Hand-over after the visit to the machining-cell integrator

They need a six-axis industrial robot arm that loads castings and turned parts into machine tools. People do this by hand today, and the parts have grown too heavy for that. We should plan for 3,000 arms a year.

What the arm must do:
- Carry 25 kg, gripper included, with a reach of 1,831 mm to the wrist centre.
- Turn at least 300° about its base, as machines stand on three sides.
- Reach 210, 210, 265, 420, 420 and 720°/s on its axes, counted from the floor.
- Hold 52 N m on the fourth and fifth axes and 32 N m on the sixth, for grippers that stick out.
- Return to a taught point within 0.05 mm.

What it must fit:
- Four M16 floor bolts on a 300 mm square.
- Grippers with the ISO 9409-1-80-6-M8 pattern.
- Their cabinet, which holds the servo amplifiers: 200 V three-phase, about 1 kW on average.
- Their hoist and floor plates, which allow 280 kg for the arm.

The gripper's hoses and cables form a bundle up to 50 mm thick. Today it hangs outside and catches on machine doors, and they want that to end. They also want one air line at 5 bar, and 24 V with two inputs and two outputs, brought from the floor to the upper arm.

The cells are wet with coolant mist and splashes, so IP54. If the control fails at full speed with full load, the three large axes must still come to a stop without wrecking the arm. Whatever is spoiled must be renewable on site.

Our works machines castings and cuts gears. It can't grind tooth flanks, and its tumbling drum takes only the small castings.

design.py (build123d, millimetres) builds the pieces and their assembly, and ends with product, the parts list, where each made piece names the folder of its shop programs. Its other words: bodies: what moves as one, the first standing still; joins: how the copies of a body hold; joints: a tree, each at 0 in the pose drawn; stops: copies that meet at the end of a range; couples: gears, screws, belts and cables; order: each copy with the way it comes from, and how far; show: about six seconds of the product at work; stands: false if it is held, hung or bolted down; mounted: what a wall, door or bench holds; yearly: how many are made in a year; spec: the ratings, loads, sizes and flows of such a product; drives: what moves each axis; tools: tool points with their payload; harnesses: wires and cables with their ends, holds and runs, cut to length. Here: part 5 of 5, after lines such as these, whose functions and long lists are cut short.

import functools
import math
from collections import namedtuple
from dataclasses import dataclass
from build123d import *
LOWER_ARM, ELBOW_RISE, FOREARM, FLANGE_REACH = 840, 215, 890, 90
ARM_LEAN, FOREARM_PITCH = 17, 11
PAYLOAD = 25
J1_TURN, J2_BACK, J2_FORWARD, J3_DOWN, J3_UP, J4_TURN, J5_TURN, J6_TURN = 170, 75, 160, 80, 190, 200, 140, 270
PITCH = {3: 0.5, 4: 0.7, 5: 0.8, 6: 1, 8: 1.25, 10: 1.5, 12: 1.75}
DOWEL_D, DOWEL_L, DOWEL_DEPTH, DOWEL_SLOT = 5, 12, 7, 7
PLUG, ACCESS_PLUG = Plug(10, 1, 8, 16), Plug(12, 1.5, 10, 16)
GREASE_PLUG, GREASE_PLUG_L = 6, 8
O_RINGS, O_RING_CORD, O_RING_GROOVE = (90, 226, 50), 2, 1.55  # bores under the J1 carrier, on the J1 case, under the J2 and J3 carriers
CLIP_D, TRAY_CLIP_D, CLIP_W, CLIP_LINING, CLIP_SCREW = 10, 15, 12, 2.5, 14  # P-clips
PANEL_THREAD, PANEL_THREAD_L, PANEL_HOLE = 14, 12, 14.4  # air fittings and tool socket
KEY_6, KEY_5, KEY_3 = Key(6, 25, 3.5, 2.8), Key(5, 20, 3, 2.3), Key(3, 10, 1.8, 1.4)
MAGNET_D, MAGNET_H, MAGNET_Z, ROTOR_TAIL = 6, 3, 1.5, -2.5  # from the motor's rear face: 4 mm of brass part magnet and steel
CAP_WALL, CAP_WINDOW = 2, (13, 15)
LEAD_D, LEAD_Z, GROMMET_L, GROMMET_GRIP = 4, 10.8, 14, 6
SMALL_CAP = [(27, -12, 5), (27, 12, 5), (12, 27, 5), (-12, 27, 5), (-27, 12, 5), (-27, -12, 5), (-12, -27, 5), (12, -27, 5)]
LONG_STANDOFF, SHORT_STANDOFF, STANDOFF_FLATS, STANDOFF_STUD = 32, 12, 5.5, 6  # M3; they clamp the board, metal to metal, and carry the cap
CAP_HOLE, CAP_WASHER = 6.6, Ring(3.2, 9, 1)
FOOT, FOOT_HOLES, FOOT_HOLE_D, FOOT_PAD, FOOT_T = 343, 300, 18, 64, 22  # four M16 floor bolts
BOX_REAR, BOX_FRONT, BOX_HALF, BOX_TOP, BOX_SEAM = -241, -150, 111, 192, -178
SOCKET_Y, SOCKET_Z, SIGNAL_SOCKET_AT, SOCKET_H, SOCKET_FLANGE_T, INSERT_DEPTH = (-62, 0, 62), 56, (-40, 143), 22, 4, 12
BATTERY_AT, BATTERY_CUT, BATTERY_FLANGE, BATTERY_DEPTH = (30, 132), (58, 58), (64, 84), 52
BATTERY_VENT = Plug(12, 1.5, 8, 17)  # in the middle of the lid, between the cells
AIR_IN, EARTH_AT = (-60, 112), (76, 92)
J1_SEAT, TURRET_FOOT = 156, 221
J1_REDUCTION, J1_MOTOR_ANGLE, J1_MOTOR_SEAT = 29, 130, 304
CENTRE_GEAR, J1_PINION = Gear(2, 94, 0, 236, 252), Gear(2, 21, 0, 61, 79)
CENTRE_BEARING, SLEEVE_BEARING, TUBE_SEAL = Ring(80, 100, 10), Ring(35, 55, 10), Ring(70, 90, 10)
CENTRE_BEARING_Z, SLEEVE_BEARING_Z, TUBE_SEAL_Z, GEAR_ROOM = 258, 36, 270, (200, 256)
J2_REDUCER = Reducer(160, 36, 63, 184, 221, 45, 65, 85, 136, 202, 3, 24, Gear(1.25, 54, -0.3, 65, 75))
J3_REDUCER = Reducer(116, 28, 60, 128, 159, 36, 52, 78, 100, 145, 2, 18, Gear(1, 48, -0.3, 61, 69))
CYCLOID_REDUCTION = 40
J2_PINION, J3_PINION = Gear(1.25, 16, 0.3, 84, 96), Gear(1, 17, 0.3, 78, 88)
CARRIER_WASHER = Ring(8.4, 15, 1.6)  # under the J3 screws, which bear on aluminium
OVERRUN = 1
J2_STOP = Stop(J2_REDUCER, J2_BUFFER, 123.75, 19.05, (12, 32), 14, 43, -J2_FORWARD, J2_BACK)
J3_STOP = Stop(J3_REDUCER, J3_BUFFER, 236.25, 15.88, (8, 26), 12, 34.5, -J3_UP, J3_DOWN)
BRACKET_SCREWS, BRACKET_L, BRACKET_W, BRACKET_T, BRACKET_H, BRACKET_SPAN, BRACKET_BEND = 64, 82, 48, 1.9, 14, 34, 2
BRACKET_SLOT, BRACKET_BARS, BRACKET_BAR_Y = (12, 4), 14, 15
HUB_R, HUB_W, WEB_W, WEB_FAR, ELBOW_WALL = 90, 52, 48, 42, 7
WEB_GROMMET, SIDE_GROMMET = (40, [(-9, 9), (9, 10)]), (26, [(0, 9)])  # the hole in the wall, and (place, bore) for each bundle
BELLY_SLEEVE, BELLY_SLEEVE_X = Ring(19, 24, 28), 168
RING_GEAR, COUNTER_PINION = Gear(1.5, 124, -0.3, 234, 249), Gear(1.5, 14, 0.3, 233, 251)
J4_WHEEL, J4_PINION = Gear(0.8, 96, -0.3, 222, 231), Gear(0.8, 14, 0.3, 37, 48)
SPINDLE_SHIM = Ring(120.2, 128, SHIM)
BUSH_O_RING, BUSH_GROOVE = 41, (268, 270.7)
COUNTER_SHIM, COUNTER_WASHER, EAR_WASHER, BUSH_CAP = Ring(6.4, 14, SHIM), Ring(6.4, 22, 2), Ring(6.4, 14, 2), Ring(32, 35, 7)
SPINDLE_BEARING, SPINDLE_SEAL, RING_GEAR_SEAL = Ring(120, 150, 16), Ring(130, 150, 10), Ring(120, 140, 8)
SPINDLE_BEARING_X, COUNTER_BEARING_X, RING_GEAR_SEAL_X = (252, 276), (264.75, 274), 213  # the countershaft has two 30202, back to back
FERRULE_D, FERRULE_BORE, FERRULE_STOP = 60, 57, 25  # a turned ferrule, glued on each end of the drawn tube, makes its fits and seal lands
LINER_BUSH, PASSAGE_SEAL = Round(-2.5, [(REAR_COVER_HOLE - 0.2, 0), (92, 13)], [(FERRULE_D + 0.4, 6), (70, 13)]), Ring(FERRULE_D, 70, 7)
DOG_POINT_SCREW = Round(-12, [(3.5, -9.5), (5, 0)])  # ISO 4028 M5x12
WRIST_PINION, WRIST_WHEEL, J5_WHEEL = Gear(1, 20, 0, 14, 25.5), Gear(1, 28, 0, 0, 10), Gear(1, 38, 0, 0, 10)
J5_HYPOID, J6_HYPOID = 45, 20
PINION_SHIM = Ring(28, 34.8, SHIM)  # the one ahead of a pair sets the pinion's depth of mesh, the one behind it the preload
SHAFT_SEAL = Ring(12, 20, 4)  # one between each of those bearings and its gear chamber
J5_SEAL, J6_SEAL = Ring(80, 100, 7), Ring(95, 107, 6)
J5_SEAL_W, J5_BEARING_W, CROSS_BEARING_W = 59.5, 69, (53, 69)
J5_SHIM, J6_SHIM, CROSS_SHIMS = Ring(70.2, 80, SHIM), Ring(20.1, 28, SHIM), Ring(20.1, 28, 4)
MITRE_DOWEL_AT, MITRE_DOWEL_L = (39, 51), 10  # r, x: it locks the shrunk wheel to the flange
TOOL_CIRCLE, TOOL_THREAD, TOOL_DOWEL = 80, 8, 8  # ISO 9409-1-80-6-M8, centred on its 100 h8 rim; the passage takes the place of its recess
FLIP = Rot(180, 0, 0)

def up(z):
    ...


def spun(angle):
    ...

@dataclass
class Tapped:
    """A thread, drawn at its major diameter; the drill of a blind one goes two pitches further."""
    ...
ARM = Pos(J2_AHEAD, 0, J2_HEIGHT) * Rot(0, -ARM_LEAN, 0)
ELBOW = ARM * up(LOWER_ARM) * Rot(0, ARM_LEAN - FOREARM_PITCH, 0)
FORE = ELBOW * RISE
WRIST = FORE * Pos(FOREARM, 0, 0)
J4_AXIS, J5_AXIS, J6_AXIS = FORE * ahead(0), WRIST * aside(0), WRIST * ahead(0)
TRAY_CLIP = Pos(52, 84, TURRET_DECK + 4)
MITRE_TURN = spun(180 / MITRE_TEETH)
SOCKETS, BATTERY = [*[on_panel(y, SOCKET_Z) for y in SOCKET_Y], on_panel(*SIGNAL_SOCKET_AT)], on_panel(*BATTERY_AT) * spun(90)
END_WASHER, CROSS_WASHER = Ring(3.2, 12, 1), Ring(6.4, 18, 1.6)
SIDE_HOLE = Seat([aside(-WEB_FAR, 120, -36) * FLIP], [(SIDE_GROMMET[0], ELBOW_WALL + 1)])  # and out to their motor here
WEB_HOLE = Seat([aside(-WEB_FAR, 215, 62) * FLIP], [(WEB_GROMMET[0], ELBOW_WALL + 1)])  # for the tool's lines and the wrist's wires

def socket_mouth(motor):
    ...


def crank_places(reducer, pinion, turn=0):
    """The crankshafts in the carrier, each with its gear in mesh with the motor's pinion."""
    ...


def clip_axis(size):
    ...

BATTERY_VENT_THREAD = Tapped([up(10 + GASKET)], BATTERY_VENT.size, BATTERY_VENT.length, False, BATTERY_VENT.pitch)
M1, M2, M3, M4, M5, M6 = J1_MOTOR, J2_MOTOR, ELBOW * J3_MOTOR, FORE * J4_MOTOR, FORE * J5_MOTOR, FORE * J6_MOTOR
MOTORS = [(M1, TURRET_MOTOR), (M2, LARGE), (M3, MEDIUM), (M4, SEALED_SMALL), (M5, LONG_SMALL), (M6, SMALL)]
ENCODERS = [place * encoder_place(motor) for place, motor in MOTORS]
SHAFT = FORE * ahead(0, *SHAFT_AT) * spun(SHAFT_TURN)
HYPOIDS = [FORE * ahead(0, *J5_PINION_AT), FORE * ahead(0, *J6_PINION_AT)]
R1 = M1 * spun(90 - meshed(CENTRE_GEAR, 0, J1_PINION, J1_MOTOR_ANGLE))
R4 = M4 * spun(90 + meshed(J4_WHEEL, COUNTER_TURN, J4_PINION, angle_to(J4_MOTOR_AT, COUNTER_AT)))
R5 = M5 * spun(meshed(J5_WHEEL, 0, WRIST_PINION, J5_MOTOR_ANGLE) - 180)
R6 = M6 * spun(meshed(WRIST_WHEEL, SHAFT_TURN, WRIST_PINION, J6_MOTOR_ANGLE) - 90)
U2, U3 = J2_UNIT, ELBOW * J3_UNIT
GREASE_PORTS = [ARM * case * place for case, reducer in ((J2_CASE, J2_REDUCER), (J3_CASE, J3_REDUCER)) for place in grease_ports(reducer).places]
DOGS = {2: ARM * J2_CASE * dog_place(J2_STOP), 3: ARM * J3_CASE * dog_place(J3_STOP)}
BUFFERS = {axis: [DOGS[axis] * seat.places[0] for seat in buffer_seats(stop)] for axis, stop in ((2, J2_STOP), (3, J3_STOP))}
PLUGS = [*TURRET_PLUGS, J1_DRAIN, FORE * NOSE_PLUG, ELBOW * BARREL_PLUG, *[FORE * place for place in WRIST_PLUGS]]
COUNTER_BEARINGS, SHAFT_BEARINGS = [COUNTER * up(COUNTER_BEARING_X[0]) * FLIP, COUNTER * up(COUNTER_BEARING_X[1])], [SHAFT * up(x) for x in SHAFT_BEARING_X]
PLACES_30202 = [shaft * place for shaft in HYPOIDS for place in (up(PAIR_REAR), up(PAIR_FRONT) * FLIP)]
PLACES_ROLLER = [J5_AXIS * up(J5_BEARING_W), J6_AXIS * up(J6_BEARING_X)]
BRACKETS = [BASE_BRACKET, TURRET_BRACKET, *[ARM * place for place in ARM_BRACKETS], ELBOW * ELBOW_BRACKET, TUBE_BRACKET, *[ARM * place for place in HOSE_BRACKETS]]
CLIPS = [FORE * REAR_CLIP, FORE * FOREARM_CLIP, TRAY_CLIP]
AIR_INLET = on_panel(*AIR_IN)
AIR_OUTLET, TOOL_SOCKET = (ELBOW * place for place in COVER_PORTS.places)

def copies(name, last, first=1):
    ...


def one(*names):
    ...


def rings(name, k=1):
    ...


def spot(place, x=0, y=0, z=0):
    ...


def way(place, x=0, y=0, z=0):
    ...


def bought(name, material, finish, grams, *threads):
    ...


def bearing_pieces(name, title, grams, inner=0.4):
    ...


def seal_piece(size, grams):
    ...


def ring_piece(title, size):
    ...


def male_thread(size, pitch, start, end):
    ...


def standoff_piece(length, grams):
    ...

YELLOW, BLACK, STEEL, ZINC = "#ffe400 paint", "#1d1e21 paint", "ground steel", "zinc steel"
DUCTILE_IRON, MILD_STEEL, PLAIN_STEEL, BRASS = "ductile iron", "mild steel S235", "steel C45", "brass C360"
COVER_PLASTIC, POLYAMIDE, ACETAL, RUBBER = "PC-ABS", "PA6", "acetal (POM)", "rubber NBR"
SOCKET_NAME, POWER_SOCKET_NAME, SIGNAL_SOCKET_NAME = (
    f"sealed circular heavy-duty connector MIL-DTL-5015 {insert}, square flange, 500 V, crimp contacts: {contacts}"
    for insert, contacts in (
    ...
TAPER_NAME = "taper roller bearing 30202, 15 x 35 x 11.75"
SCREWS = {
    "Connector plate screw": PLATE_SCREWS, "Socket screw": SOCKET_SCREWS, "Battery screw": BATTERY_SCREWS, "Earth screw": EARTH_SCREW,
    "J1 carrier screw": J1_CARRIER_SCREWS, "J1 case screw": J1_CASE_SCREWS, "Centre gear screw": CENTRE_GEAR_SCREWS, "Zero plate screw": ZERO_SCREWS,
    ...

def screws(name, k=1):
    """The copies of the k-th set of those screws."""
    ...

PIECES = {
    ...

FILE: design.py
    **bearing_pieces("Shaft", "BEARING 6901", 11),  # sealed on both sides
    **bearing_pieces("Steady", "shielded ball bearing 6902, 15 x 28 x 7", 16),
    **bearing_pieces("Counter", TAPER_NAME, 50, 0.68),
    **bearing_pieces("Pinion", TAPER_NAME, 50, 0.68),
    "Needle bearing": bought("drawn cup needle bearing HK1812, 18 x 24 x 12", "bearing steel", STEEL, 13),
    **bearing_pieces("Cross", "angular contact ball bearing 7004, 20 x 42 x 12, 10.8 kN", 68),
    "Tube seal": seal_piece(TUBE_SEAL, 55),
    "Ring gear seal": seal_piece(RING_GEAR_SEAL, 70),
    "Spindle seal": seal_piece(SPINDLE_SEAL, 95),
    "J5 seal": seal_piece(J5_SEAL, 45),
    "J6 seal": seal_piece(J6_SEAL, 25),
    "Passage seal": seal_piece(PASSAGE_SEAL, 14),
    "Shaft seal": seal_piece(SHAFT_SEAL, 1.5),
    "Bush cap": bought(f"sealing end cap {BUSH_CAP.outside} x {BUSH_CAP.width}, NBR on steel", RUBBER, "black rubber", 7),
    **{name: {"bought": f"ORING {bore}x{O_RING_CORD}", "material": RUBBER} for name, bore in zip(("Base O-ring", "Turret O-ring", "Carrier O-ring", "Bush O-ring", "Liner O-ring"), (*O_RINGS, BUSH_O_RING, FERRULE_D))},
    **{name: bought(f"parallel key DIN6885 A {key.width} x {key.width} x {key.length}, steel C45", PLAIN_STEEL, STEEL, round(key.width**2 * key.length * 0.0074, 1))
       for name, key in (("Large key", KEY_6), ("Medium key", KEY_5), ("Small key", KEY_3))},
    "End washer": ring_piece("wide washer", END_WASHER),
    "Carrier washer": ring_piece("hardened washer", CARRIER_WASHER),
    "Ear washer": ring_piece("hardened washer", EAR_WASHER),
    "Countershaft washer": ring_piece("hardened washer", COUNTER_WASHER),
    "Countershaft shim": ring_piece("shim ring", COUNTER_SHIM),
    "Cap washer": ring_piece("sealing washer with a bonded rubber rim", CAP_WASHER),
    "Large cap standoff": standoff_piece(LONG_STANDOFF, 6.5),
    "Small cap standoff": standoff_piece(SHORT_STANDOFF, 2.4),
    "Cross shaft washer": bought("large washer ISO7093 M6", "steel", ZINC, 2.8),
    "Cross shaft shims": ring_piece("pack of shim rings", CROSS_SHIMS),
    **{name: ring_piece("shim ring", size) for name, size in (("Spindle shim", SPINDLE_SHIM), ("J5 ring shim", J5_SHIM), ("J6 ring shim", J6_SHIM), ("Mitre shim", J6_SHIM), ("Pinion shim", PINION_SHIM))},
    **{name: kind.bought() for name, kind in SCREWS.items()},
    "Liner screw": {**bought("dog point set screw DIN915 M5x12, hexagon socket 2.5", "steel", "blackened steel", 1.3), **male_thread(5, PITCH[5], 0, DOG_POINT_SCREW.outside[0][1])},
    "Grease plug": {"bought": f"ISO4026 M{GREASE_PLUG}x{GREASE_PLUG_L}"},
    "Pinion nut": {"bought": "ISO4035 M8"},
    "Clip nut": {"bought": "ISO4032 M5"},
    "Dowel": {"bought": f"ISO2338 {DOWEL_D}x{DOWEL_L}"},
    "Wrist dowel": {"bought": f"ISO2338 {DOWEL_D}x{2 * DOWEL_L}"},
    "Mitre dowel": {"bought": f"ISO2338 {DOWEL_D}x{MITRE_DOWEL_L}"},
    **{f"J{axis} dog dowel": bought("hardened dowel pin ISO8734 {} x {}".format(*stop.dowel), "bearing steel", STEEL, grams) for axis, stop, grams in ((2, J2_STOP, 31), (3, J3_STOP, 12))},
    "Encoder magnet": {"bought": f"MAGNET {MAGNET_D}x{MAGNET_H}"},  # magnetised across its diameter
    "Lubricant plug": {**bought("taper screw plug DIN906 M10x1, steel, hexagon socket 5", MILD_STEEL, "blackened steel", 3.9), **male_thread(PLUG.size, PLUG.pitch, 0, -PLUG.length)},
    "Access plug": {**bought("taper screw plug DIN906 M12x1.5, steel, hexagon socket 6", MILD_STEEL, "blackened steel", 7), **male_thread(ACCESS_PLUG.size, ACCESS_PLUG.pitch, 0, -ACCESS_PLUG.length)},
    "Socket shell": bought(SOCKET_NAME, "aluminium", "grey paint", 55),
    "Socket insert": bought(SOCKET_NAME, "PC", "grey plastic", 60),
    "Power socket shell": bought(POWER_SOCKET_NAME, "aluminium", "grey paint", 55),
    "Power socket insert": bought(POWER_SOCKET_NAME, "PC", "grey plastic", 55),
    "Signal socket shell": bought(SIGNAL_SOCKET_NAME, "aluminium", "grey paint", 32),
    "Signal socket insert": bought(SIGNAL_SOCKET_NAME, "PC", "grey plastic", 26),
    "Battery case": bought("panel battery holder 4 x C with lid, 6 V, 0.5 A resettable fuse, solder tags", "ABS", "black plastic", 70),
    "Battery lid": bought("lid of a panel battery holder 4 x C, with bridge contacts and an M12x1.5 hole for a vent", "ABS", "black plastic", 25, BATTERY_VENT_THREAD),
    "Battery vent": {**bought("vent plug M12x1.5 with a splash-proof membrane", POLYAMIDE, "black plastic", 3), **male_thread(BATTERY_VENT.size, BATTERY_VENT.pitch, 0, -BATTERY_VENT.length)},
    "Cell": bought("alkaline cell C LR14 1.5 V", "steel", "nickel", 67),
    "Air fitting": {**bought("bulkhead push-in fitting for 6 mm hose, M14x1", "brass", "nickel", 22), **male_thread(PANEL_THREAD, 1, 0, -PANEL_THREAD_L)},
    "Tool socket": {**bought("circular panel socket M12 A, 8 pins, 30 V 2 A, M14x1, solder cups with potting shell", "brass", "nickel", 18), **male_thread(PANEL_THREAD, 1, 0, -PANEL_THREAD_L)},
    "Panel nut": bought("panel nut M14x1", "brass", "nickel", 2.5, Tapped([up(3)], PANEL_THREAD, 3, False, 1)),
    "Grommet": bought(f"split cable grommet with strain relief, for a {CAP_WINDOW[0]} x {CAP_WINDOW[1]} cut-out and a lead of 4 to 5 mm", "rubber EPDM", "black rubber", 3),
    "Web grommet": bought(f"split cable grommet for a {WEB_GROMMET[0]} hole and two leads of 9 to 10 mm", "rubber EPDM", "black rubber", 16),
    "Side grommet": bought(f"split cable grommet for a {SIDE_GROMMET[0]} hole and a lead of 8 to 9 mm", "rubber EPDM", "black rubber", 7),
    "Belly grommet": bought(f"sleeve grommet {BELLY_SLEEVE.bore} x {BELLY_SLEEVE.outside} x {BELLY_SLEEVE.width}", "rubber EPDM", "black rubber", 5),
    "Cable clip": bought(f"cable clip {CLIP_D} mm, rubber-lined steel, M5", "steel", ZINC, 6),
    "Tray clip": bought(f"cable clip {TRAY_CLIP_D} mm, rubber-lined steel, M5", "steel", ZINC, 8),
}  # fmt: skip


def motor_copy(axis, part):
    return f"J{axis} motor {part}-1"


def cap_copies(axis):
    """What goes on over an encoder's board, step by step."""
    size, k = ("Large", axis) if axis < 4 else ("Small", axis - 3)
    return [copies(f"{size} cap standoff", 2 * k, 2 * k - 1), [f"{size} encoder cap-{k}"], copies("Cap washer", 2 * axis, 2 * axis - 1), screws(f"{size} cap screw", k)]


def motor_fixed(axis):
    return [motor_copy(axis, "stator"), motor_copy(axis, "brake"), f"Encoder board-{axis}", *sum(cap_copies(axis), []), *[f"Grommet-{axis}"] * (axis <= 4)]


def bracket_copies(k):
    return [f"Cable bracket-{k}", *screws("Bracket screw", k)]


# What each motor's shaft carries, in the order of fitting.
ON_SHAFT = {
    1: ["Large key-1", "J1 pinion-1", "J1 pinion screw-1"],
    2: ["Large key-2", "J2 pinion-1", "J2 pinion screw-1"],
    3: ["Medium key-1", "J3 pinion-1", "J3 pinion screw-1"],
    4: ["Small key-1", "J4 pinion-1", "J4 pinion screw-1"],
    5: ["Small key-2", "Wrist pinion-1", "End washer-1", "End screw-1"],
    6: ["Small key-3", "Wrist pinion-2", "End washer-2", "End screw-2"],
}
ON_PINION = {1: one("Sleeve bearing inner"), 4: one("Steady bearing inner")}

BODIES = {
    "base": ["Base-1"],
    "turret": [
        *one("Turret", "J1 reducer case", "Turret O-ring", "Centre bearing outer", "Tube seal", "Motor sleeve", "Sleeve bearing outer", "J2 reducer carrier", "Carrier O-ring", "Zero plate", "Tray clip", "J1 dog"),
        *motor_fixed(1), *motor_fixed(2), *bracket_copies(2), *bracket_copies(6), *copies("Lubricant plug", 3), "Clip screw-3", *screws("J1 dog screw"),
        *screws("J1 case screw"), *screws("J1 motor screw"), *screws("J2 motor screw"), *screws("J2 carrier screw"), *screws("Zero plate screw"),
    ],
    "lower arm": [
        *one("Lower arm", "J2 reducer case", "J3 reducer case", "J2 dog", "J3 dog", "J2 dog dowel", "J3 dog dowel"), *copies("Grease plug", 4), *bracket_copies(3), *bracket_copies(4), *bracket_copies(7), *bracket_copies(8),
        *copies("J2 buffer", 2), *copies("J3 buffer", 2), *screws("J2 case screw"), *screws("J3 case screw"), *screws("J2 dog screw"), *screws("J3 dog screw"),
    ],
    "elbow": [
        *one("Elbow housing", "J3 reducer carrier", "Elbow cover", "J4 nose", "Ring gear seal", "Spindle seal", "Rear cover", "Tool socket", "Cable clip", "Clip screw", "Clip nut"),
        *motor_fixed(3), *motor_fixed(4), *bracket_copies(5), *copies("Counter bearing outer", 2), *copies("Spindle bearing outer", 2), *copies("Dowel", 2),
        *one("Eccentric bush", "Bush O-ring", "Bush cap", "Steady bearing outer"), *copies("Ear washer", 2), *screws("Ear screw"),
        *one("Rear gasket", "Liner bush", "Passage seal", "Web grommet", "Side grommet", "Belly grommet"), *screws("Liner bush screw"), *copies("Carrier washer", 12),
        "Carrier O-ring-2", "Air fitting-2", *copies("Panel nut", 3, 2), *copies("Lubricant plug", 5, 4),
        *screws("J3 carrier screw"), *screws("J3 motor screw"), *screws("Elbow cover screw"), *screws("Wrist motor screw"), *screws("Nose screw"), *screws("Rear cover screw"),
    ],
    "forearm": [
        *one("Forearm", "Spindle", "Spindle shim", "Ring gear", "Forearm gasket", "Forearm cover", "Liner", "Liner screw", "Motor plate", "J6 case lid", "J6 gear case", "Wrist housing"),
        *one("Keeper plate", "Wrist bearing outer", "J5 seal", "Clamp ring", "Wrist gasket", "Wrist cover", "Wire guard"), *copies("Pillar", 2), *screws("Pillar screw"), *copies("Needle bearing", 2),
        *one("Rear ferrule", "Front ferrule", "Liner O-ring"), *copies("Shaft seal", 2), *screws("J6 foot screw"), *screws("Rim lug screw"),
        *motor_fixed(5), *motor_fixed(6), *copies("Spindle bearing inner", 2), *copies("Shaft bearing outer", 2), *copies("Pinion bearing outer", 4), *copies("Pinion shim", 4),
        *copies("Dowel", 4, 3), *copies("Wrist dowel", 2), *copies("Lubricant plug", 7, 6), *copies("Grease plug", 6, 5), "Cable clip-2", "Clip screw-2",
        *screws("Ring gear screw"), *screws("Forearm screw"), *screws("Forearm cover screw"), *screws("Motor plate screw"), *screws("Wrist motor screw", 2),
        *screws("J6 motor screw"), *screws("J6 case screw"), *screws("Wrist screw"), *screws("Keeper screw"), *screws("Clamp ring screw"), *screws("Wrist cover screw"),
    ],
    "wrist": [
        *one("Wrist body", "J5 hub", "J5 ring shim", "J5 hypoid ring", "Wrist bearing inner", "J6 retainer", "J6 seal"), "Wrist bearing outer-2", *copies("Cross bearing outer", 2),
        "Passage seal-2", *copies("Access plug", 2), *copies("Dowel", 6, 5), *screws("Hypoid ring screw"), *screws("Cheek screw"), *screws("Front cheek screw"), *screws("Retainer screw"),
    ],
    "flange": ["Flange-1", "Mitre wheel-1", "Mitre dowel-1", "Wrist bearing inner-2"],
    **{f"J{axis} rotor": [motor_copy(axis, "rotor"), f"Magnet holder-{axis}", f"Encoder magnet-{axis}", *carried, *ON_PINION.get(axis, [])] for axis, carried in ON_SHAFT.items()},
    "centre gear": [*one("Centre gear", "J1 reducer input", "Centre bearing inner"), *screws("Centre gear screw")],
    **{f"J{axis} crank {k}": [f"J{axis} reducer crank-{k}"] for axis, reducer in ((2, J2_REDUCER), (3, J3_REDUCER)) for k in range(1, reducer.cranks + 1)},
    "countershaft": [*one("Countershaft", "J4 wheel", "Countershaft shim", "Countershaft washer", "Countershaft screw"), *copies("Counter bearing inner", 2)],
    **{f"J{k + 4} hypoid": [f"J{k + 4} hypoid pinion-1", wheel, f"Small key-{k + 3}", f"Pinion nut-{k}", f"Inner spacer-{k}", *copies("Pinion bearing inner", 2 * k, 2 * k - 1)]
       for k, wheel in enumerate(one("J5 wheel", "Wrist wheel"), 1)},
    "drive shaft": ["Drive shaft-1", "Wrist wheel-2", "Shaft pinion-1", *copies("Small key", 7, 6), *copies("End washer", 4, 3), *copies("End screw", 4, 3), *copies("Shaft bearing inner", 2)],
    "cross shaft": [*one("Cross shaft", "Cross shaft shims", "J6 ring shim", "J6 hypoid ring", "Cross shaft washer", "Cross shaft screw", "Mitre pinion", "Mitre shim"), *copies("Cross bearing inner", 2)],
}  # fmt: skip

# Lip seals and dowels are drawn at their nominal size; they are sold oversize. Rings that a nut, screw or plate clamps are slid on.
# A radial ball bearing is pressed on its shaft only, and its outer ring slides into an H7 seat.
PRESSED = [
    ("Cable tube-1", "Base-1"), ("Tube seal-1", "Turret-1"), ("Ring gear seal-1", "Elbow housing-1"), ("Spindle seal-1", "J4 nose-1"), ("J5 seal-1", "Wrist housing-1"), ("J6 seal-1", "J6 retainer-1"),
    ("J4 wheel-1", "Countershaft-1"), ("Mitre pinion-1", "Cross shaft-1"), ("J6 hypoid ring-1", "Cross shaft-1"), ("Mitre wheel-1", "Flange-1"),
    *zip(copies("Dowel", 6), ["Elbow housing-1"] * 2 + ["Spindle-1"] * 2 + ["J5 hub-1"] * 2), *[(dowel, "Motor plate-1") for dowel in copies("Wrist dowel", 2)], ("Mitre dowel-1", "Mitre wheel-1"),
    ("Centre bearing inner-1", "Centre gear-1"), ("Sleeve bearing inner-1", "J1 pinion-1"), ("Steady bearing inner-1", "J4 pinion-1"), ("Stop pin-1", "Base-1"), ("Belly grommet-1", "Elbow housing-1"),
    ("Bush cap-1", "Eccentric bush-1"), *zip(copies("Passage seal", 2), one("Liner bush", "Wrist body")), *zip(copies("Shaft seal", 2), one("J6 gear case", "Motor plate")),
    *[(f"J{axis} dog dowel-1", f"J{axis} dog-1") for axis in DOGS],
    *[(f"{name}-{k}", f"{seat}-1") for name, seat in (("Counter bearing inner", "Countershaft"), ("Shaft bearing inner", "Drive shaft"), ("Needle bearing", "Wrist housing")) for k in (1, 2)],
    *zip(copies("Wrist bearing inner", 2), one("J5 hub", "Flange")),
    *[pair for k in (1, 2) for pair in (*zip(rings("Spindle", k), one("Spindle", "J4 nose")), (f"Cross bearing outer-{k}", "J5 hub-1"))],
]  # fmt: skip
GLUED = [
    *zip(copies("Encoder magnet", 6), copies("Magnet holder", 6)), *[(f"Magnet holder-{axis}", motor_copy(axis, "rotor")) for axis in ON_SHAFT],
    ("Wire guard-1", "Ring gear-1"), ("Rear ferrule-1", "Liner-1"), ("Front ferrule-1", "Liner-1"), *[(f"J{axis} buffer-{k}", f"J{axis} dog-1") for axis in DOGS for k in (1, 2)],
]  # fmt: skip
SNAPPED = [(grommet, "Elbow housing-1") for grommet in one("Web grommet", "Side grommet")]


def hinge(name, on, moves, place, limits=None):
    return {"name": name, "type": "hinge", "on": on, "moves": moves, "at": spot(place), "axis": way(place, z=1), **({"range": limits} if limits else {})}


def shaft(name, on, place):
    return hinge(name, on, name, place)


ELBOW_ANGLE = FOREARM_PITCH - ARM_LEAN
JOINTS = [
    hinge("J1", "base", "turret", up(TURRET_FOOT - 20), [-J1_TURN, J1_TURN]),
    hinge("J2", "turret", "lower arm", U2 * up(30) * FLIP, [ARM_LEAN - J2_BACK, ARM_LEAN + J2_FORWARD]),
    hinge("J3", "lower arm", "elbow", U3 * up(30), [-J3_DOWN - ELBOW_ANGLE, J3_UP - ELBOW_ANGLE]),
    hinge("J4", "elbow", "forearm", J4_AXIS * up(SPINDLE_BEARING_X[1]), [-J4_TURN, J4_TURN]),
    hinge("J5", "forearm", "wrist", PLACES_ROLLER[0], [-J5_TURN, J5_TURN]),
    hinge("J6", "wrist", "flange", PLACES_ROLLER[1], [-J6_TURN, J6_TURN]),
    *[shaft(f"J{k} rotor", on, place) for k, (on, (place, _)) in enumerate(zip(("turret", "turret", "elbow", "elbow", "forearm", "forearm"), MOTORS), 1)],
    shaft("centre gear", "turret", up(CENTRE_BEARING_Z)),
    *[shaft(f"J2 crank {k}", "turret", U2 * place * up(40)) for k, place in enumerate(crank_places(J2_REDUCER, J2_PINION), 1)],
    *[shaft(f"J3 crank {k}", "elbow", U3 * place * up(40)) for k, place in enumerate(crank_places(J3_REDUCER, J3_PINION), 1)],
    shaft("countershaft", "elbow", COUNTER_BEARINGS[1]),
    shaft("J5 hypoid", "forearm", PLACES_30202[0]),
    shaft("J6 hypoid", "forearm", PLACES_30202[2]),
    shaft("drive shaft", "forearm", SHAFT_BEARINGS[0]),
    shaft("cross shaft", "wrist", J5_AXIS * up(CROSS_BEARING_W[0])),
]


def end_stops(joint, lug, low, high):
    limits = next(j["range"] for j in JOINTS if j["name"] == joint)
    return [{"joint": joint, "at": limit + side * OVERRUN, "between": [dog, lug]} for limit, side, dog in zip(limits, (-1, 1), (low, high))]


STOPS = [
    *end_stops("J1", "Stop pin-1", "J1 dog-1", "J1 dog-1"),
    *end_stops("J2", "Turret-1", "J2 buffer-1", "J2 buffer-2"),
    *end_stops("J3", "Elbow housing-1", "J3 buffer-1", "J3 buffer-2"),
]


def geared(follows, drive, ratio, follower, driver, **more):
    return {"follows": follows, "drive": drive, "ratio": ratio, "between": [follower, driver], **more}


SPUR_RATIO = -WRIST_WHEEL.teeth / WRIST_PINION.teeth
J2_RATIO, J3_RATIO = -J2_REDUCER.crank_gear.teeth / J2_PINION.teeth, -J3_REDUCER.crank_gear.teeth / J3_PINION.teeth
COUPLES = [
    geared("centre gear", "J1", -J1_REDUCTION, "J1 reducer input-1", "J1 reducer carrier-1", unit=True),
    geared("J1 rotor", "centre gear", CENTRE_GEAR.teeth / J1_PINION.teeth, "J1 pinion-1", "Centre gear-1"),
    geared("J2 crank 1", "J2", -CYCLOID_REDUCTION, "J2 reducer crank-1", "J2 reducer case-1", unit=True),
    geared("J2 rotor", "J2 crank 1", J2_RATIO, "J2 pinion-1", "J2 reducer crank-1"),
    *[geared(f"J2 crank {k}", "J2 rotor", 1 / J2_RATIO, f"J2 reducer crank-{k}", "J2 pinion-1") for k in (2, 3)],
    geared("J3 crank 1", "J3", CYCLOID_REDUCTION, "J3 reducer crank-1", "J3 reducer case-1", unit=True),
    geared("J3 rotor", "J3 crank 1", J3_RATIO, "J3 pinion-1", "J3 reducer crank-1"),
    geared("J3 crank 2", "J3 rotor", 1 / J3_RATIO, "J3 reducer crank-2", "J3 pinion-1"),
    geared("countershaft", "J4", -RING_GEAR.teeth / COUNTER_PINION.teeth, "Countershaft-1", "Ring gear-1"),
    geared("J4 rotor", "countershaft", -J4_WHEEL.teeth / J4_PINION.teeth, "J4 pinion-1", "J4 wheel-1"),
    geared("J5 hypoid", "J5", J5_HYPOID, "J5 hypoid pinion-1", "J5 hypoid ring-1", unit=True),
    geared("J5 rotor", "J5 hypoid", -J5_WHEEL.teeth / WRIST_PINION.teeth, "Wrist pinion-1", "J5 wheel-1"),
    geared("cross shaft", "J6", -1, "Mitre pinion-1", "Mitre wheel-1"),
    geared("J6 hypoid", "cross shaft", -J6_HYPOID, "J6 hypoid pinion-1", "J6 hypoid ring-1", unit=True),  # this train also turns with J5, one for one
    geared("drive shaft", "J6 hypoid", SPUR_RATIO, "Shaft pinion-1", "Wrist wheel-1"),
    geared("J6 rotor", "drive shaft", SPUR_RATIO, "Wrist pinion-2", "Wrist wheel-2"),
]

# ---- Order of assembly


def put(direction, travel, *steps):
    """Steps that all come from one direction; each is a copy or a list of copies."""
    return [{"put": [step] if isinstance(step, str) else step, "from": direction, "travel": travel} for step in steps]


def group(name, first, *steps):
    return [{"group": name, "steps": [{"put": [first] if isinstance(first, str) else first}, *[step for some in steps for step in some]]}]


TOP, BELOW, NEAR, FAR, REAR = [0, 0, 1], [0, 0, -1], [0, -1, 0], [0, 1, 0], [-1, 0, 0]
FRONT, BACK = way(FORE, x=1), way(FORE, x=-1)


def motor_group(axis, rotor, *between, pinion_group=None):
    """A motor with its encoder, and with what its shaft carries."""
    key, pinion, *rest = ON_SHAFT[axis]
    return group(
        f"J{axis} motor",
        [motor_copy(axis, part) for part in ("stator", "rotor", "brake")],
        put(way(rotor, z=-1), 50, f"Magnet holder-{axis}", f"Encoder magnet-{axis}", f"Encoder board-{axis}", *cap_copies(axis)),
        put(way(rotor, x=1), 100, key),
        put(way(rotor, z=1), 80, *between, pinion_group or pinion, *rest),
    )


def hypoid_group(k):
    stack = rings("Pinion", 2 * k), rings("Pinion", 2 * k - 1), f"Inner spacer-{k}"
    return group(f"J{k + 4} pinion set", f"J{k + 4} hypoid pinion-1", put(BACK, 110, *stack), put(way(HYPOIDS[k - 1], x=1), 20, f"Small key-{k + 3}"))


def plug_steps(*numbers):
    return [step for k in numbers for step in put(way(PLUGS[k - 1], z=1), 30, f"Lubricant plug-{k}")]


def dog_group(axis):
    tubes = [put(way(place, z=1), 10, f"J{axis} buffer-{k}") for k, place in enumerate(BUFFERS[axis], 1)]
    return group(f"J{axis} dog", f"J{axis} dog-1", put(NEAR, 20, f"J{axis} dog dowel-1"), *tubes)


def bracket_steps(k):
    return put(way(BRACKETS[k - 1], z=1), 110, f"Cable bracket-{k}", screws("Bracket screw", k))


ORDER = [
    *group("J1 reducer", one("J1 reducer carrier", "J1 reducer case", "J1 reducer input"),
           put(TOP, 60, "Turret O-ring-1", "Centre gear-1", screws("Centre gear screw"), rings("Centre")), put(BELOW, 20, "Base O-ring-1"), plug_steps(3)),
    *group("base", "Base-1", put(TOP, 80, "Cable tube-1", "Stop pin-1")),
    *group("stand", "Turret-1", put(BELOW, 160, "Tube seal-1", "@J1 reducer", screws("J1 case screw")), put(REAR, 60, "J1 dog-1", screws("J1 dog screw")),
           put(BELOW, 160, "@base"), put(BELOW, 190, screws("J1 carrier screw")), bracket_steps(1)),
    {"put": ["@stand"]},
    *put(TOP, 260, copies("Lubricant plug", 2), "Tray clip-1", "Clip screw-3"),
    *bracket_steps(2),
    *put(NEAR, 30, "Zero plate-1", screws("Zero plate screw")),
    *dog_group(2),
    *dog_group(3),
    *group("lower arm", "Lower arm-1",
           put(FAR, 90, [*one("J2 reducer case", "J2 reducer carrier"), *copies("J2 reducer crank", 3)], screws("J2 case screw")),
           put(FAR, 90, [*one("J3 reducer case", "J3 reducer carrier"), *copies("J3 reducer crank", 2)], screws("J3 case screw"), copies("Carrier O-ring", 2)),
           put(FAR, 90, "@J2 dog", screws("J2 dog screw"), "@J3 dog", screws("J3 dog screw")),
           *[put(way(place, z=1), 20, f"Grease plug-{k}") for k, place in enumerate(GREASE_PORTS, 1)], bracket_steps(3), bracket_steps(4), bracket_steps(7), bracket_steps(8)),
    *put(NEAR, 130, "@lower arm"),
    *motor_group(2, M2),
    *put(FAR, 300, screws("J2 carrier screw"), "@J2 motor", screws("J2 motor screw")),
    *bracket_steps(6),
    *motor_group(1, R1, "Motor sleeve-1", rings("Sleeve")),
    *put(TOP, 320, "@J1 motor", screws("J1 motor screw")),
    *group("eccentric bush", "Eccentric bush-1", put(BACK, 30, "Bush O-ring-1")),
    *group("countershaft", "Countershaft-1", put(FRONT, 70, rings("Counter", 1), "@eccentric bush", rings("Counter", 2), *one("Countershaft shim", "Countershaft washer", "Countershaft screw"))),
    *group("J4 nose", "J4 nose-1", put(FRONT, 100, "@countershaft", copies("Ear washer", 2), screws("Ear screw")),
           put(FRONT, 70, rings("Spindle", 2), "Spindle seal-1", "Spindle-1", copies("Dowel", 4, 3)),
           put(BACK, 60, rings("Spindle", 1), "Spindle shim-1", "Ring gear-1", screws("Ring gear screw"), "J4 wheel-1"), put(FRONT, 40, "Bush cap-1")),
    *group("J4 pinion", "J4 pinion-1", put(FRONT, 40, rings("Steady"))),
    *motor_group(4, R4, pinion_group="@J4 pinion"),
    *group("elbow", "Elbow housing-1", put(FRONT, 90, "Ring gear seal-1", copies("Dowel", 2), "@J4 nose", screws("Nose screw")),
           plug_steps(4, 5), put(FRONT, 90, "Belly grommet-1"), put(FAR, 30, "Web grommet-1", "Side grommet-1"),
           put(BACK, 200, "@J4 motor", screws("Wrist motor screw")), bracket_steps(5)),
    *motor_group(3, M3),
    *put(FAR, 220, "@elbow", copies("Carrier washer", 12), screws("J3 carrier screw"), "@J3 motor", screws("J3 motor screw")),
    *put(FRONT, 30, "Forearm-1"),
    *put(BACK, 220, screws("Forearm screw"), "Wire guard-1"),
    *put(way(FORE, y=-1, z=0.1), 110, "Cable clip-2"),
    *put(NEAR, 110, "Clip screw-2"),
    *hypoid_group(1),
    *hypoid_group(2),
    *group("cross shaft", "Cross shaft-1", put(FAR, 20, "Mitre pinion-1"), put(NEAR, 50, "Mitre shim-1", rings("Cross", 1))),
    *motor_group(5, R5),
    *motor_group(6, R6),
    *group("drive shaft", "Drive shaft-1", put(BACK, 40, rings("Shaft", 1)), put(FRONT, 40, rings("Shaft", 2))),
    *group("motor plate", "Motor plate-1", put(BACK, 200, copies("Wrist dowel", 2), "@drive shaft", "@J5 motor", screws("Wrist motor screw", 2), copies("Pillar", 2)),
           put(FRONT, 40, screws("Pillar screw"), "Shaft seal-2", "Liner O-ring-1"), put(way(SHAFT, x=1), 20, "Small key-6"),
           put(BACK, 60, "J6 gear case-1", screws("J6 case screw"), "Shaft seal-1", "Wrist wheel-2", "End washer-3", "End screw-3", "J6 case lid-1"),
           put(BACK, 160, "@J6 motor", screws("J6 motor screw")), put(NEAR, 30, copies("Grease plug", 6, 5)),
           put(way(SHAFT, x=1), 20, "Small key-7"), put(FRONT, 30, "Shaft pinion-1", "End washer-4", "End screw-4")),
    *group("J5 hub", "J5 hub-1", put(NEAR, 20, copies("Dowel", 6, 5))),
    *group("wrist", "Wrist housing-1",
           put(NEAR, 70, rings("Wrist", 1), "Clamp ring-1", screws("Clamp ring screw")), put(FAR, 50, "J5 seal-1", "@J5 hub", "@cross shaft"),
           put(NEAR, 70, "Cross shaft shims-1", rings("Cross", 2), "J5 ring shim-1", "J5 hypoid ring-1", screws("Hypoid ring screw")),
           put(NEAR, 70, "J6 ring shim-1", "J6 hypoid ring-1", "Cross shaft washer-1", "Cross shaft screw-1"),
           put(BACK, 190, copies("Needle bearing", 2), copies("Pinion shim", 2), "@J5 pinion set", "@J6 pinion set"),
           put(BACK, 50, copies("Pinion shim", 4, 3), "Keeper plate-1", screws("Keeper screw"), one("J5 wheel", "Wrist wheel"), copies("Pinion nut", 2)),
           put(BACK, 50, "@motor plate", screws("Motor plate screw")),
           put(NEAR, 30, "Wrist gasket-1", "Wrist cover-1", screws("Wrist cover screw")), plug_steps(6, 7)),
    {"put": ["@wrist"], "path": [[travel * v for v in direction] for direction, travel in ((FRONT, 40), (NEAR, 15), (FRONT, 310))]},  # the J6 case's feet pass over the rim's lugs
    *put(FRONT, 350, screws("Wrist screw")),
    *put(BACK, 45, screws("Rim lug screw")),
    *put(NEAR, 40, screws("J6 foot screw")),
    *group("liner", "Liner-1", put(BACK, 30, "Rear ferrule-1"), put(FRONT, 30, "Front ferrule-1")),
    *put(BACK, 600, "@liner"),
    *put(FAR, 30, "Liner screw-1"),
    *group("flange", "J6 retainer-1", put(FRONT, 70, "J6 seal-1", "Flange-1"), put(BACK, 60, rings("Wrist", 2), "Mitre wheel-1"),
           put(way(J6_AXIS * MITRE_TURN, x=1), 30, "Mitre dowel-1")),
    *group("wrist body", "Wrist body-1", put(FRONT, 60, "Passage seal-2")),
    *put(FAR, 130, "@wrist body", screws("Cheek screw"), screws("Front cheek screw"), copies("Access plug", 2)),
    *put(FRONT, 70, "@flange", screws("Retainer screw")),
    *[step for axis in (1, 2, 3, 4) for step in put(way(ENCODERS[axis - 1], x=1), 45, f"Grommet-{axis}")],
    *group("rear cover", "Rear cover-1", put(FRONT, 20, "Cable clip-1", "Clip screw-1"), put(BACK, 30, "Clip nut-1", "Liner bush-1", screws("Liner bush screw"), "Passage seal-1")),
    *group("connector plate", "Connector plate-1",
           put(REAR, 70, *[[f"Socket shell-{k}", f"Socket insert-{k}"] for k in (1, 2)], one("Power socket shell", "Power socket insert"), screws("Socket screw")),
           put(REAR, 70, one("Signal socket shell", "Signal socket insert"), screws("Signal socket screw"), "Air fitting-1"),
           put(REAR, 70, "Battery case-1", copies("Cell", 4), "Battery gasket-1", "Battery lid-1", screws("Battery screw"), "Battery vent-1"), put([1, 0, 0], 60, "Panel nut-1", "Earth screw-1")),
    *group("elbow cover", "Elbow cover-1", put(FAR, 30, ["Air fitting-2", "Tool socket-1"]), put(NEAR, 150, copies("Panel nut", 3, 2))),
    *put(REAR, 70, "@connector plate", screws("Connector plate screw")),
    *put(BACK, 45, "Rear gasket-1", "@rear cover", screws("Rear cover screw")),
    *put(FAR, 160, "@elbow cover", screws("Elbow cover screw")),
    *put(NEAR, 40, "Forearm gasket-1", "Forearm cover-1", screws("Forearm cover screw")),
]  # fmt: skip

# ---- Wiring
# The controller stands in its own cabinet, and all lines end at the four sockets in the base.
#   Motors:   200 V three-phase from the six servo amplifiers; 11.8 A (J1), 16.7 A (J2), 8.6 A (J3), 3.9 A (J5), 2.6 A (J4, J6) rated, three times that for a second.
#             J2 is wound for 0.69 N m/A, which is 197 V at its 4725 rpm. J1 to J3 give rated torque up to about half speed, and rated power above it.
#   Brakes:   90 V DC, 0.4 A at most each, from the brake outputs; springs shut them. The cabinet's stop buttons cut amplifiers and brakes.
#   Encoders: 5 V, 0.05 A each, and RS-485 in one screened cable, its screen earthed at the amplifier through a contact of its own.
#             The 6 V battery in the base is crimped to the same contacts, and keeps the turn counts with the cabinet unplugged.
#   Tool:     24 V 1 A, two inputs and two outputs to the socket on the elbow cover, and one air line.
#   Socket 1 serves J3 and the tool, socket 2 J4 to J6. The motors of J1 and J2 and the earth screw are on the power socket, their encoders on the signal socket.
MOTOR_WIRES = {1: ("AWG14", 11.8, "M23"), 2: ("AWG12", 16.7, "M23"), 3: ("AWG16", 8.6, "M17"), 4: ("AWG20", 2.6, "M12 power"), 5: ("AWG20", 3.9, "Micro-Fit 2x3"), 6: ("AWG20", 2.6, "Micro-Fit 2x3")}
ENCODER_CORES = [("+5V", "red", 0.05), ("GND", "black", 0.05), ("VBAT", "orange", 0.02), ("J{} A>DATA_A", "white", 0.03), ("J{} B>DATA_B", "brown", 0.03), ("SCREEN", "grey", 0)]
AXIS_CONTACTS = 12  # in a 37-way socket: six for motor and brake, six for the encoder
POWER_CONTACTS, EARTH_CONTACT = {1: (1, 2, 3, 4, 11, 12), 2: (5, 6, 7, 8, 13, 14)}, 9  # in the power socket, where 1 to 10 are the large ones
CONDUIT, CONDUIT_D, PLUG_TAIL = "conduit 14", 19, 12
HERE = Location()


def terminal(copy, by, place, **more):
    return {"on": copy, "by": by, "at": spot(place), "out": way(place, z=1), **more}


def socket_end(name, k, place, amps, mm2):
    return terminal(f"{name} shell-{k}", "heavy-duty", place * up(-INSERT_DEPTH) * FLIP, drawn=f"{name} insert-{k}", amps=amps, mm2=mm2, keyed="insert rotation")


def base_ends(k):
    """The back of the socket that takes the signals of harness k, and a pair of tags on the battery holder."""
    return {
        "socket": socket_end("Socket", k, SOCKETS[k - 1], 13, 1.4) if k < 3 else socket_end("Signal socket", 1, SOCKETS[3], 5, 0.4),
        "battery": terminal("Battery case-1", "solder", BATTERY * Pos(-16, 16 * (k - 2), -BATTERY_DEPTH) * FLIP, row=FAR, pitch=6),
    }


def axis_ends(*axes):
    ends = {}
    for axis in axes:
        place, motor = MOTORS[axis - 1]
        ends[f"motor{axis}"] = terminal(motor_copy(axis, "stator"), MOTOR_WIRES[axis][2], place * socket_mouth(motor), row=way(place, y=1), keyed="lead length", fitted_in_place=axis == 3)
        ends[f"encoder{axis}"] = {"board": f"Encoder board-{axis}", "ref": "J1", "keyed": "lead length"}
    return ends


def motor_contact(k, axis, pin):
    return f"power.{POWER_CONTACTS[axis][pin - 1]}" if axis in POWER_CONTACTS else f"socket.{AXIS_CONTACTS * k + pin}"


def encoder_contact(k, axis, pin):
    return len(ENCODER_CORES) * k + pin if axis in POWER_CONTACTS else AXIS_CONTACTS * k + 6 + pin


def axis_wires(*axes):
    wires = []
    for k, axis in enumerate(axes):
        size, amps, _ = MOTOR_WIRES[axis]
        power = [(f"J{axis} {phase}", f"{size} flex {colour}", amps) for phase, colour in zip("UVW", ("brown", "black", "grey"))]
        power += [("PE", f"{size} flex green-yellow", 0), (f"J{axis} brake+", "AWG22 flex black", 0.4), (f"J{axis} brake-", "AWG22 flex blue", 0.4)]
        wires += [[net, motor_contact(k, axis, pin), f"motor{axis}.{pin}", *wire] for pin, (net, *wire) in enumerate(power, 1)]
        wires += [[net, f"battery.{tag}", f"socket.{encoder_contact(k, axis, pin)}", f"AWG26 flex {colour}", 0.02] for net, tag, pin, colour in (("VBAT", 1, 3, "orange"), ("GND", 2, 2, "black"))]
    return wires


def encoder_cables(*axes):
    return [
        {"kind": "3x2x0.14 screened twisted pair robot cable", "d": LEAD_D, "from": "socket", "to": f"encoder{axis}",
         "cores": [[net.format(axis), str(encoder_contact(k, axis, pin)), str(pin), colour, amps] for pin, (net, colour, amps) in enumerate(ENCODER_CORES, 1)]}
        for k, axis in enumerate(axes)
    ]  # fmt: skip


def tie(k, across, diameter=CONDUIT_D, skew=0):
    return {"tie": f"Cable bracket-{k}", "at": spot(BRACKETS[k - 1], 0, across, BRACKET_H + diameter / 2), "along": way(BRACKETS[k - 1] * spun(skew), x=1)}


def clip(copy, place, size):
    return {"by": copy, "at": spot(place, z=clip_axis(size)), "along": way(place, y=1)}


def grommets(*axes):
    grip = SMALL_CAP[0][0] + GROMMET_L - GROMMET_GRIP / 2
    return {f"grommet{axis}": {"by": f"Grommet-{axis}", "after": f"Grommet-{axis}", "at": spot(ENCODERS[axis - 1], grip, 0, LEAD_Z), "along": way(ENCODERS[axis - 1], x=1)} for axis in axes}


def through_wall(copy, hole, grommet, k=0):
    place = ELBOW * hole.places[0]
    return {"by": copy, "at": spot(place, grommet[1][k][0], 0, -ELBOW_WALL / 2), "along": way(place, z=1)}


def branch(frame, at, along):
    return {"at": spot(frame, *at), "along": way(frame, *along)}


def led(frame, *points):
    return [spot(frame, *point) for point in points]


def covered(cover, *via):
    return {"via": list(via), "cover": cover}


def base_holds(k, diameter):
    across = BRACKET_BAR_Y * (2 - k)
    return {"split": branch(HERE, (-150, -1.6 * across, SOCKET_Z), (1, 0, 0)), "base": tie(1, across, diameter), "tube": tie(6, -across, diameter)}


def base_runs(socket, battery, split, through_j1, x, y):
    """From the panel to the bracket in the base, and in twist up the J1 tube at x, y."""
    rising = led(HERE, (x - 28, y, 64), (x, y, 125), (x, y, 340))
    return [covered("braid", "socket", socket, "split"), ["battery", battery, "split"], covered("braid", "split", split, "base", through_j1, *rising, "tube")]


def arm_holds(side):
    """The ties of the outer (-1) or inner (1) conduit. On the arm they point outward, so that the slack falls clear of the base, and of the elbow when it folds back."""
    return {name: tie(k, side * BRACKET_BAR_Y, skew=skew) for k, (name, skew) in enumerate({"turret": 0, "shoulder": 15, "arm": -20, "elbow": -5}.items(), 2)}


def arm_runs(side, over_turret, round_j2, along_arm, over_j3):
    """Back over the turret, round the shoulder in a hanging loop, up the arm's back, and over the elbow in an arch."""
    s = 12 * side
    return [
        covered("braid", "tube", over_turret, *led(HERE, (-50, s / 2 - 2, 455 + s / 2), (-82, s - 14, 380)), "turret"),
        covered(
            CONDUIT,
            "turret", round_j2, *led(HERE, (-205 - s, -40 + s, 315), (-175 - s, -135, 245 - s), (-60, -185 - s, 195 - s), (10 + s, -215, 215 - s), (-85 + s, -225 + s, 305)),
            "shoulder", along_arm, *led(ARM, (-216, -155 + s, 420)),
            "arm", over_j3, *led(HERE, (-335 - s, -165 + s, 1190), (-295 - 2 * s, -155 + s, 1280 + s), (-190, -115 + s, 1320 + s)),
            "elbow",
        ),
    ]  # fmt: skip


TOOL_LINES = [("+24V", "brown", 1), ("0V", "blue", 1), ("RI1", "white", 0.02), ("RI2", "grey", 0.02), ("RO1", "pink", 0.2), ("RO2", "violet", 0.2)]
BEHIND_PANEL = up(-PANEL_THREAD_L) * FLIP

HARNESSES = [
    {
        "name": "Elbow",
        "after": "Retainer screw-1",
        "ends": {
            **base_ends(1), **axis_ends(3),
            "air_in": terminal("Air fitting-1", "fitting", AIR_INLET * BEHIND_PANEL),
            "air_out": terminal("Air fitting-2", "fitting", AIR_OUTLET * BEHIND_PANEL),
            "tool": terminal("Tool socket-1", "solder", TOOL_SOCKET * BEHIND_PANEL, row=FRONT, pitch=1.5),
        },
        "holds": {
            **base_holds(1, 11), **arm_holds(-1), **grommets(3),
            "belly": branch(ELBOW, (152, -14, -40), (-1, 0, 0)),
            "side": through_wall("Side grommet-1", SIDE_HOLE, SIDE_GROMMET),
            "web": through_wall("Web grommet-1", WEB_HOLE, WEB_GROMMET),
        },
        "runs": [
            *base_runs(100, 95, 48, 560, -18, -14), ["air_in", 120, "split"], *arm_runs(-1, 225, 760, 603, 565),
            covered(CONDUIT, "elbow", 292, *led(ELBOW, (258, -72, 25), (242, -48, -25), (200, -15, -40)), "belly"),
            covered("sleeve", "belly", 66, "side", 245, *led(ELBOW, (118, 160, -24), (85, 200, -5)), "motor3"),
            ["side", 260, *led(ELBOW, (116, 192, -25), (78, 222, -8)), "grommet3", PLUG_TAIL, "encoder3"],
            covered("sleeve", "belly", 220, *led(ELBOW, (115, -14, 10), (170, -14, 56)), "web"), ["web", 182, "air_out"], ["web", 185, "tool"],
        ],
        "wires": axis_wires(3) + [[net, f"socket.{AXIS_CONTACTS + pin}", f"tool.{pin}", f"AWG26 flex {colour}", amps] for pin, (net, colour, amps) in enumerate(TOOL_LINES, 1)],
        "cables": encoder_cables(3) + [{"kind": "PU hose 6x4", "d": 6, "from": "air_in", "to": "air_out"}],
    },
    {
        "name": "Wrist",
        "after": "Retainer screw-1",
        "ends": {**base_ends(2), **axis_ends(4, 5, 6)},
        "holds": {
            **base_holds(2, 12), **arm_holds(1), **grommets(4),
            "cover": branch(ELBOW, (288, 62, 78), (-0.3, 1, 0)),
            "web": through_wall("Web grommet-1", WEB_HOLE, WEB_GROMMET, 1),
            "rear": clip("Cable clip-1", CLIPS[0], CLIP_D),
            "forearm": clip("Cable clip-2", CLIPS[1], CLIP_D),
            "six": branch(FORE, (407, -38, 25), (0.4, 0, 1)),
            "five": branch(FORE, (495, -62, 48), (1, 0, 0)),
        },
        "runs": [
            *base_runs(90, 90, 47, 440, -10, 4), *arm_runs(1, 255, 750, 603, 620),
            covered(CONDUIT, "elbow", 215, *led(ELBOW, (280, -65, 86), (304, -5, 80)), "cover"),
            covered("sleeve", "cover", 350, *led(ELBOW, (230, 125, 105), (165, 135, 138), (110, 130, 120), (55, 135, 120)), "motor4"),
            ["cover", 325, *led(ELBOW, (230, 125, 105), (165, 122, 135), (85, 180, 130)), "grommet4", PLUG_TAIL, "encoder4"],
            covered("sleeve", "cover", 135, *led(ELBOW, (255, 98, 72)), "web", 185, *led(ELBOW, (205, 8, 72), (182, 5, 100), (170, 5, 130)), "rear"),
            covered("sleeve", "rear", 305, *led(FORE, (168, -58, -12), (198, -31, -20), (335, -27, -27)), "forearm", 76, "six"),
            ["six", 55, "motor6"], ["six", 108, *led(FORE, (392, -72, 46), (376, -104, 38)), "encoder6"], covered("sleeve", "six", 100, "five", 150, *led(FORE, (555, -78, 52), (585, -108, 36)), "motor5"),
            ["five", 145, *led(FORE, (526, -74, 44), (535, -98, 40), (538, -116, 44)), "encoder5"],
        ],
        "wires": axis_wires(4, 5, 6),
        "cables": encoder_cables(4, 5, 6),
    },
    {
        "name": "Turret",
        "after": "Retainer screw-1",
        "ends": {
            **base_ends(3), **axis_ends(1, 2),
            "power": socket_end("Power socket", 1, SOCKETS[2], 23, 3.5),
            "earth": {"on": "Earth screw-1", "by": "ring M5", "at": [BOX_REAR, *EARTH_AT], "out": NEAR, "row": [1, 0, 0]},
        },
        "holds": {**base_holds(3, TRAY_CLIP_D), **grommets(1, 2), "tray": clip("Tray clip-1", TRAY_CLIP, TRAY_CLIP_D), "motors": branch(HERE, (45, 165, 312), (0, 1, 0))},
        "runs": [
            *base_runs(150, 85, 48, 455, 4, 10), covered("braid", "power", 100, "split"), ["earth", 120, "split"],
            covered("braid", "tube", 265, *led(HERE, (-4, 16, 455), (0, 40, 420), (4, 44, 360), (35, 50, 322)), "tray", 85, "motors"),
            covered("sleeve", "motors", 135, *led(HERE, (70, 215, 325)), "motor2"),
            ["motors", 98, "grommet2", PLUG_TAIL, "encoder2"],
            covered("sleeve", "motors", 305, *led(HERE, (-5, 205, 380), (-25, 185, 485), (-55, 175, 505)), "motor1"),
            ["motors", 292, *led(HERE, (-5, 195, 380), (0, 130, 505)), "grommet1", PLUG_TAIL, "encoder1"],
        ],
        "wires": axis_wires(1, 2) + [["PE", f"power.{EARTH_CONTACT}", "earth.1", "AWG12 flex green-yellow"]],
        "cables": encoder_cables(1, 2),
    },
]  # fmt: skip

# Rated and peak torque (the motor's, times ratio and efficiency, within the reducer's rating), and speed, of J1 to J6.
# At full reach, with the payload as far out as the wrist allows, weight asks 1270 of J2 and 475 of J3; J5 bears 52 of its own, 32 from J6 and 2 from the wrist's weight.
# The J5 hypoid set passes only 56% at a friction of 0.08: 1.91 N m through 38/20 and 45 is then 89.
RATINGS = [(850, 2450, 210), (1300, 3300, 210), (500, 1250, 265), (70, 200, 420), (87, 170, 420), (35, 100, 720)]

product = {
    "name": "Six-axis industrial robot arm",
    "yearly": 3000,
    "pieces": PIECES,
    "bodies": BODIES,
    "joins": [[a, b, kind] for kind, pairs in (("press", PRESSED), ("glue", GLUED), ("snap", SNAPPED)) for a, b in pairs],
    "joints": JOINTS,
    "stops": STOPS,
    "couples": COUPLES,
    "drives": [
        {"joint": f"J{axis}", "by": [motor_copy(axis, "stator"), motor_copy(axis, "rotor")], "rated": rated, "peak": peak, "speed": speed, "brake": True, **({"with": "J5"} if axis == 6 else {})}
        for axis, (rated, peak, speed) in enumerate(RATINGS, 1)
    ],
    "tools": [{"on": "Flange-1", "at": spot(WRIST, FLANGE_REACH), "payload_kg": PAYLOAD}],
    "harnesses": HARNESSES,
    "order": ORDER,
    "show": [
        {"move": {"J1": -55, "J2": 42, "J3": 16, "J5": -75, "J6": -140}, "seconds": 1.4},
        {"move": {"J2": 60, "J3": 14, "J5": -55}, "seconds": 0.7},
        {"move": {"J2": 25, "J3": 8, "J5": -84}, "seconds": 0.8},
        {"move": {"J1": 65, "J2": 15, "J3": -10, "J4": 90, "J5": 60, "J6": 140}, "seconds": 1.5},
        {"move": {"J2": 50, "J3": 35}, "seconds": 0.8},
        {"move": {"J1": 0, "J2": 0, "J3": 0, "J4": 0, "J5": 0, "J6": 0}, "seconds": 1.3},
    ],
    "stands": False,
    "mounted": ["Base-1"],
    "spec": {
        "grams": 250000, "volts": 200, "watts": 1000, "ip": 54, "mates": [["Flange-1", f"PCD {TOOL_CIRCLE}"], ["Base-1", f"holes {FOOT_HOLES}"]],
        "flows": [{"of": "air", "bar": 5, "in": spot(AIR_INLET, z=12), "out": spot(AIR_OUTLET, z=12), "bore": 4}],
    },  # fmt: skip
}
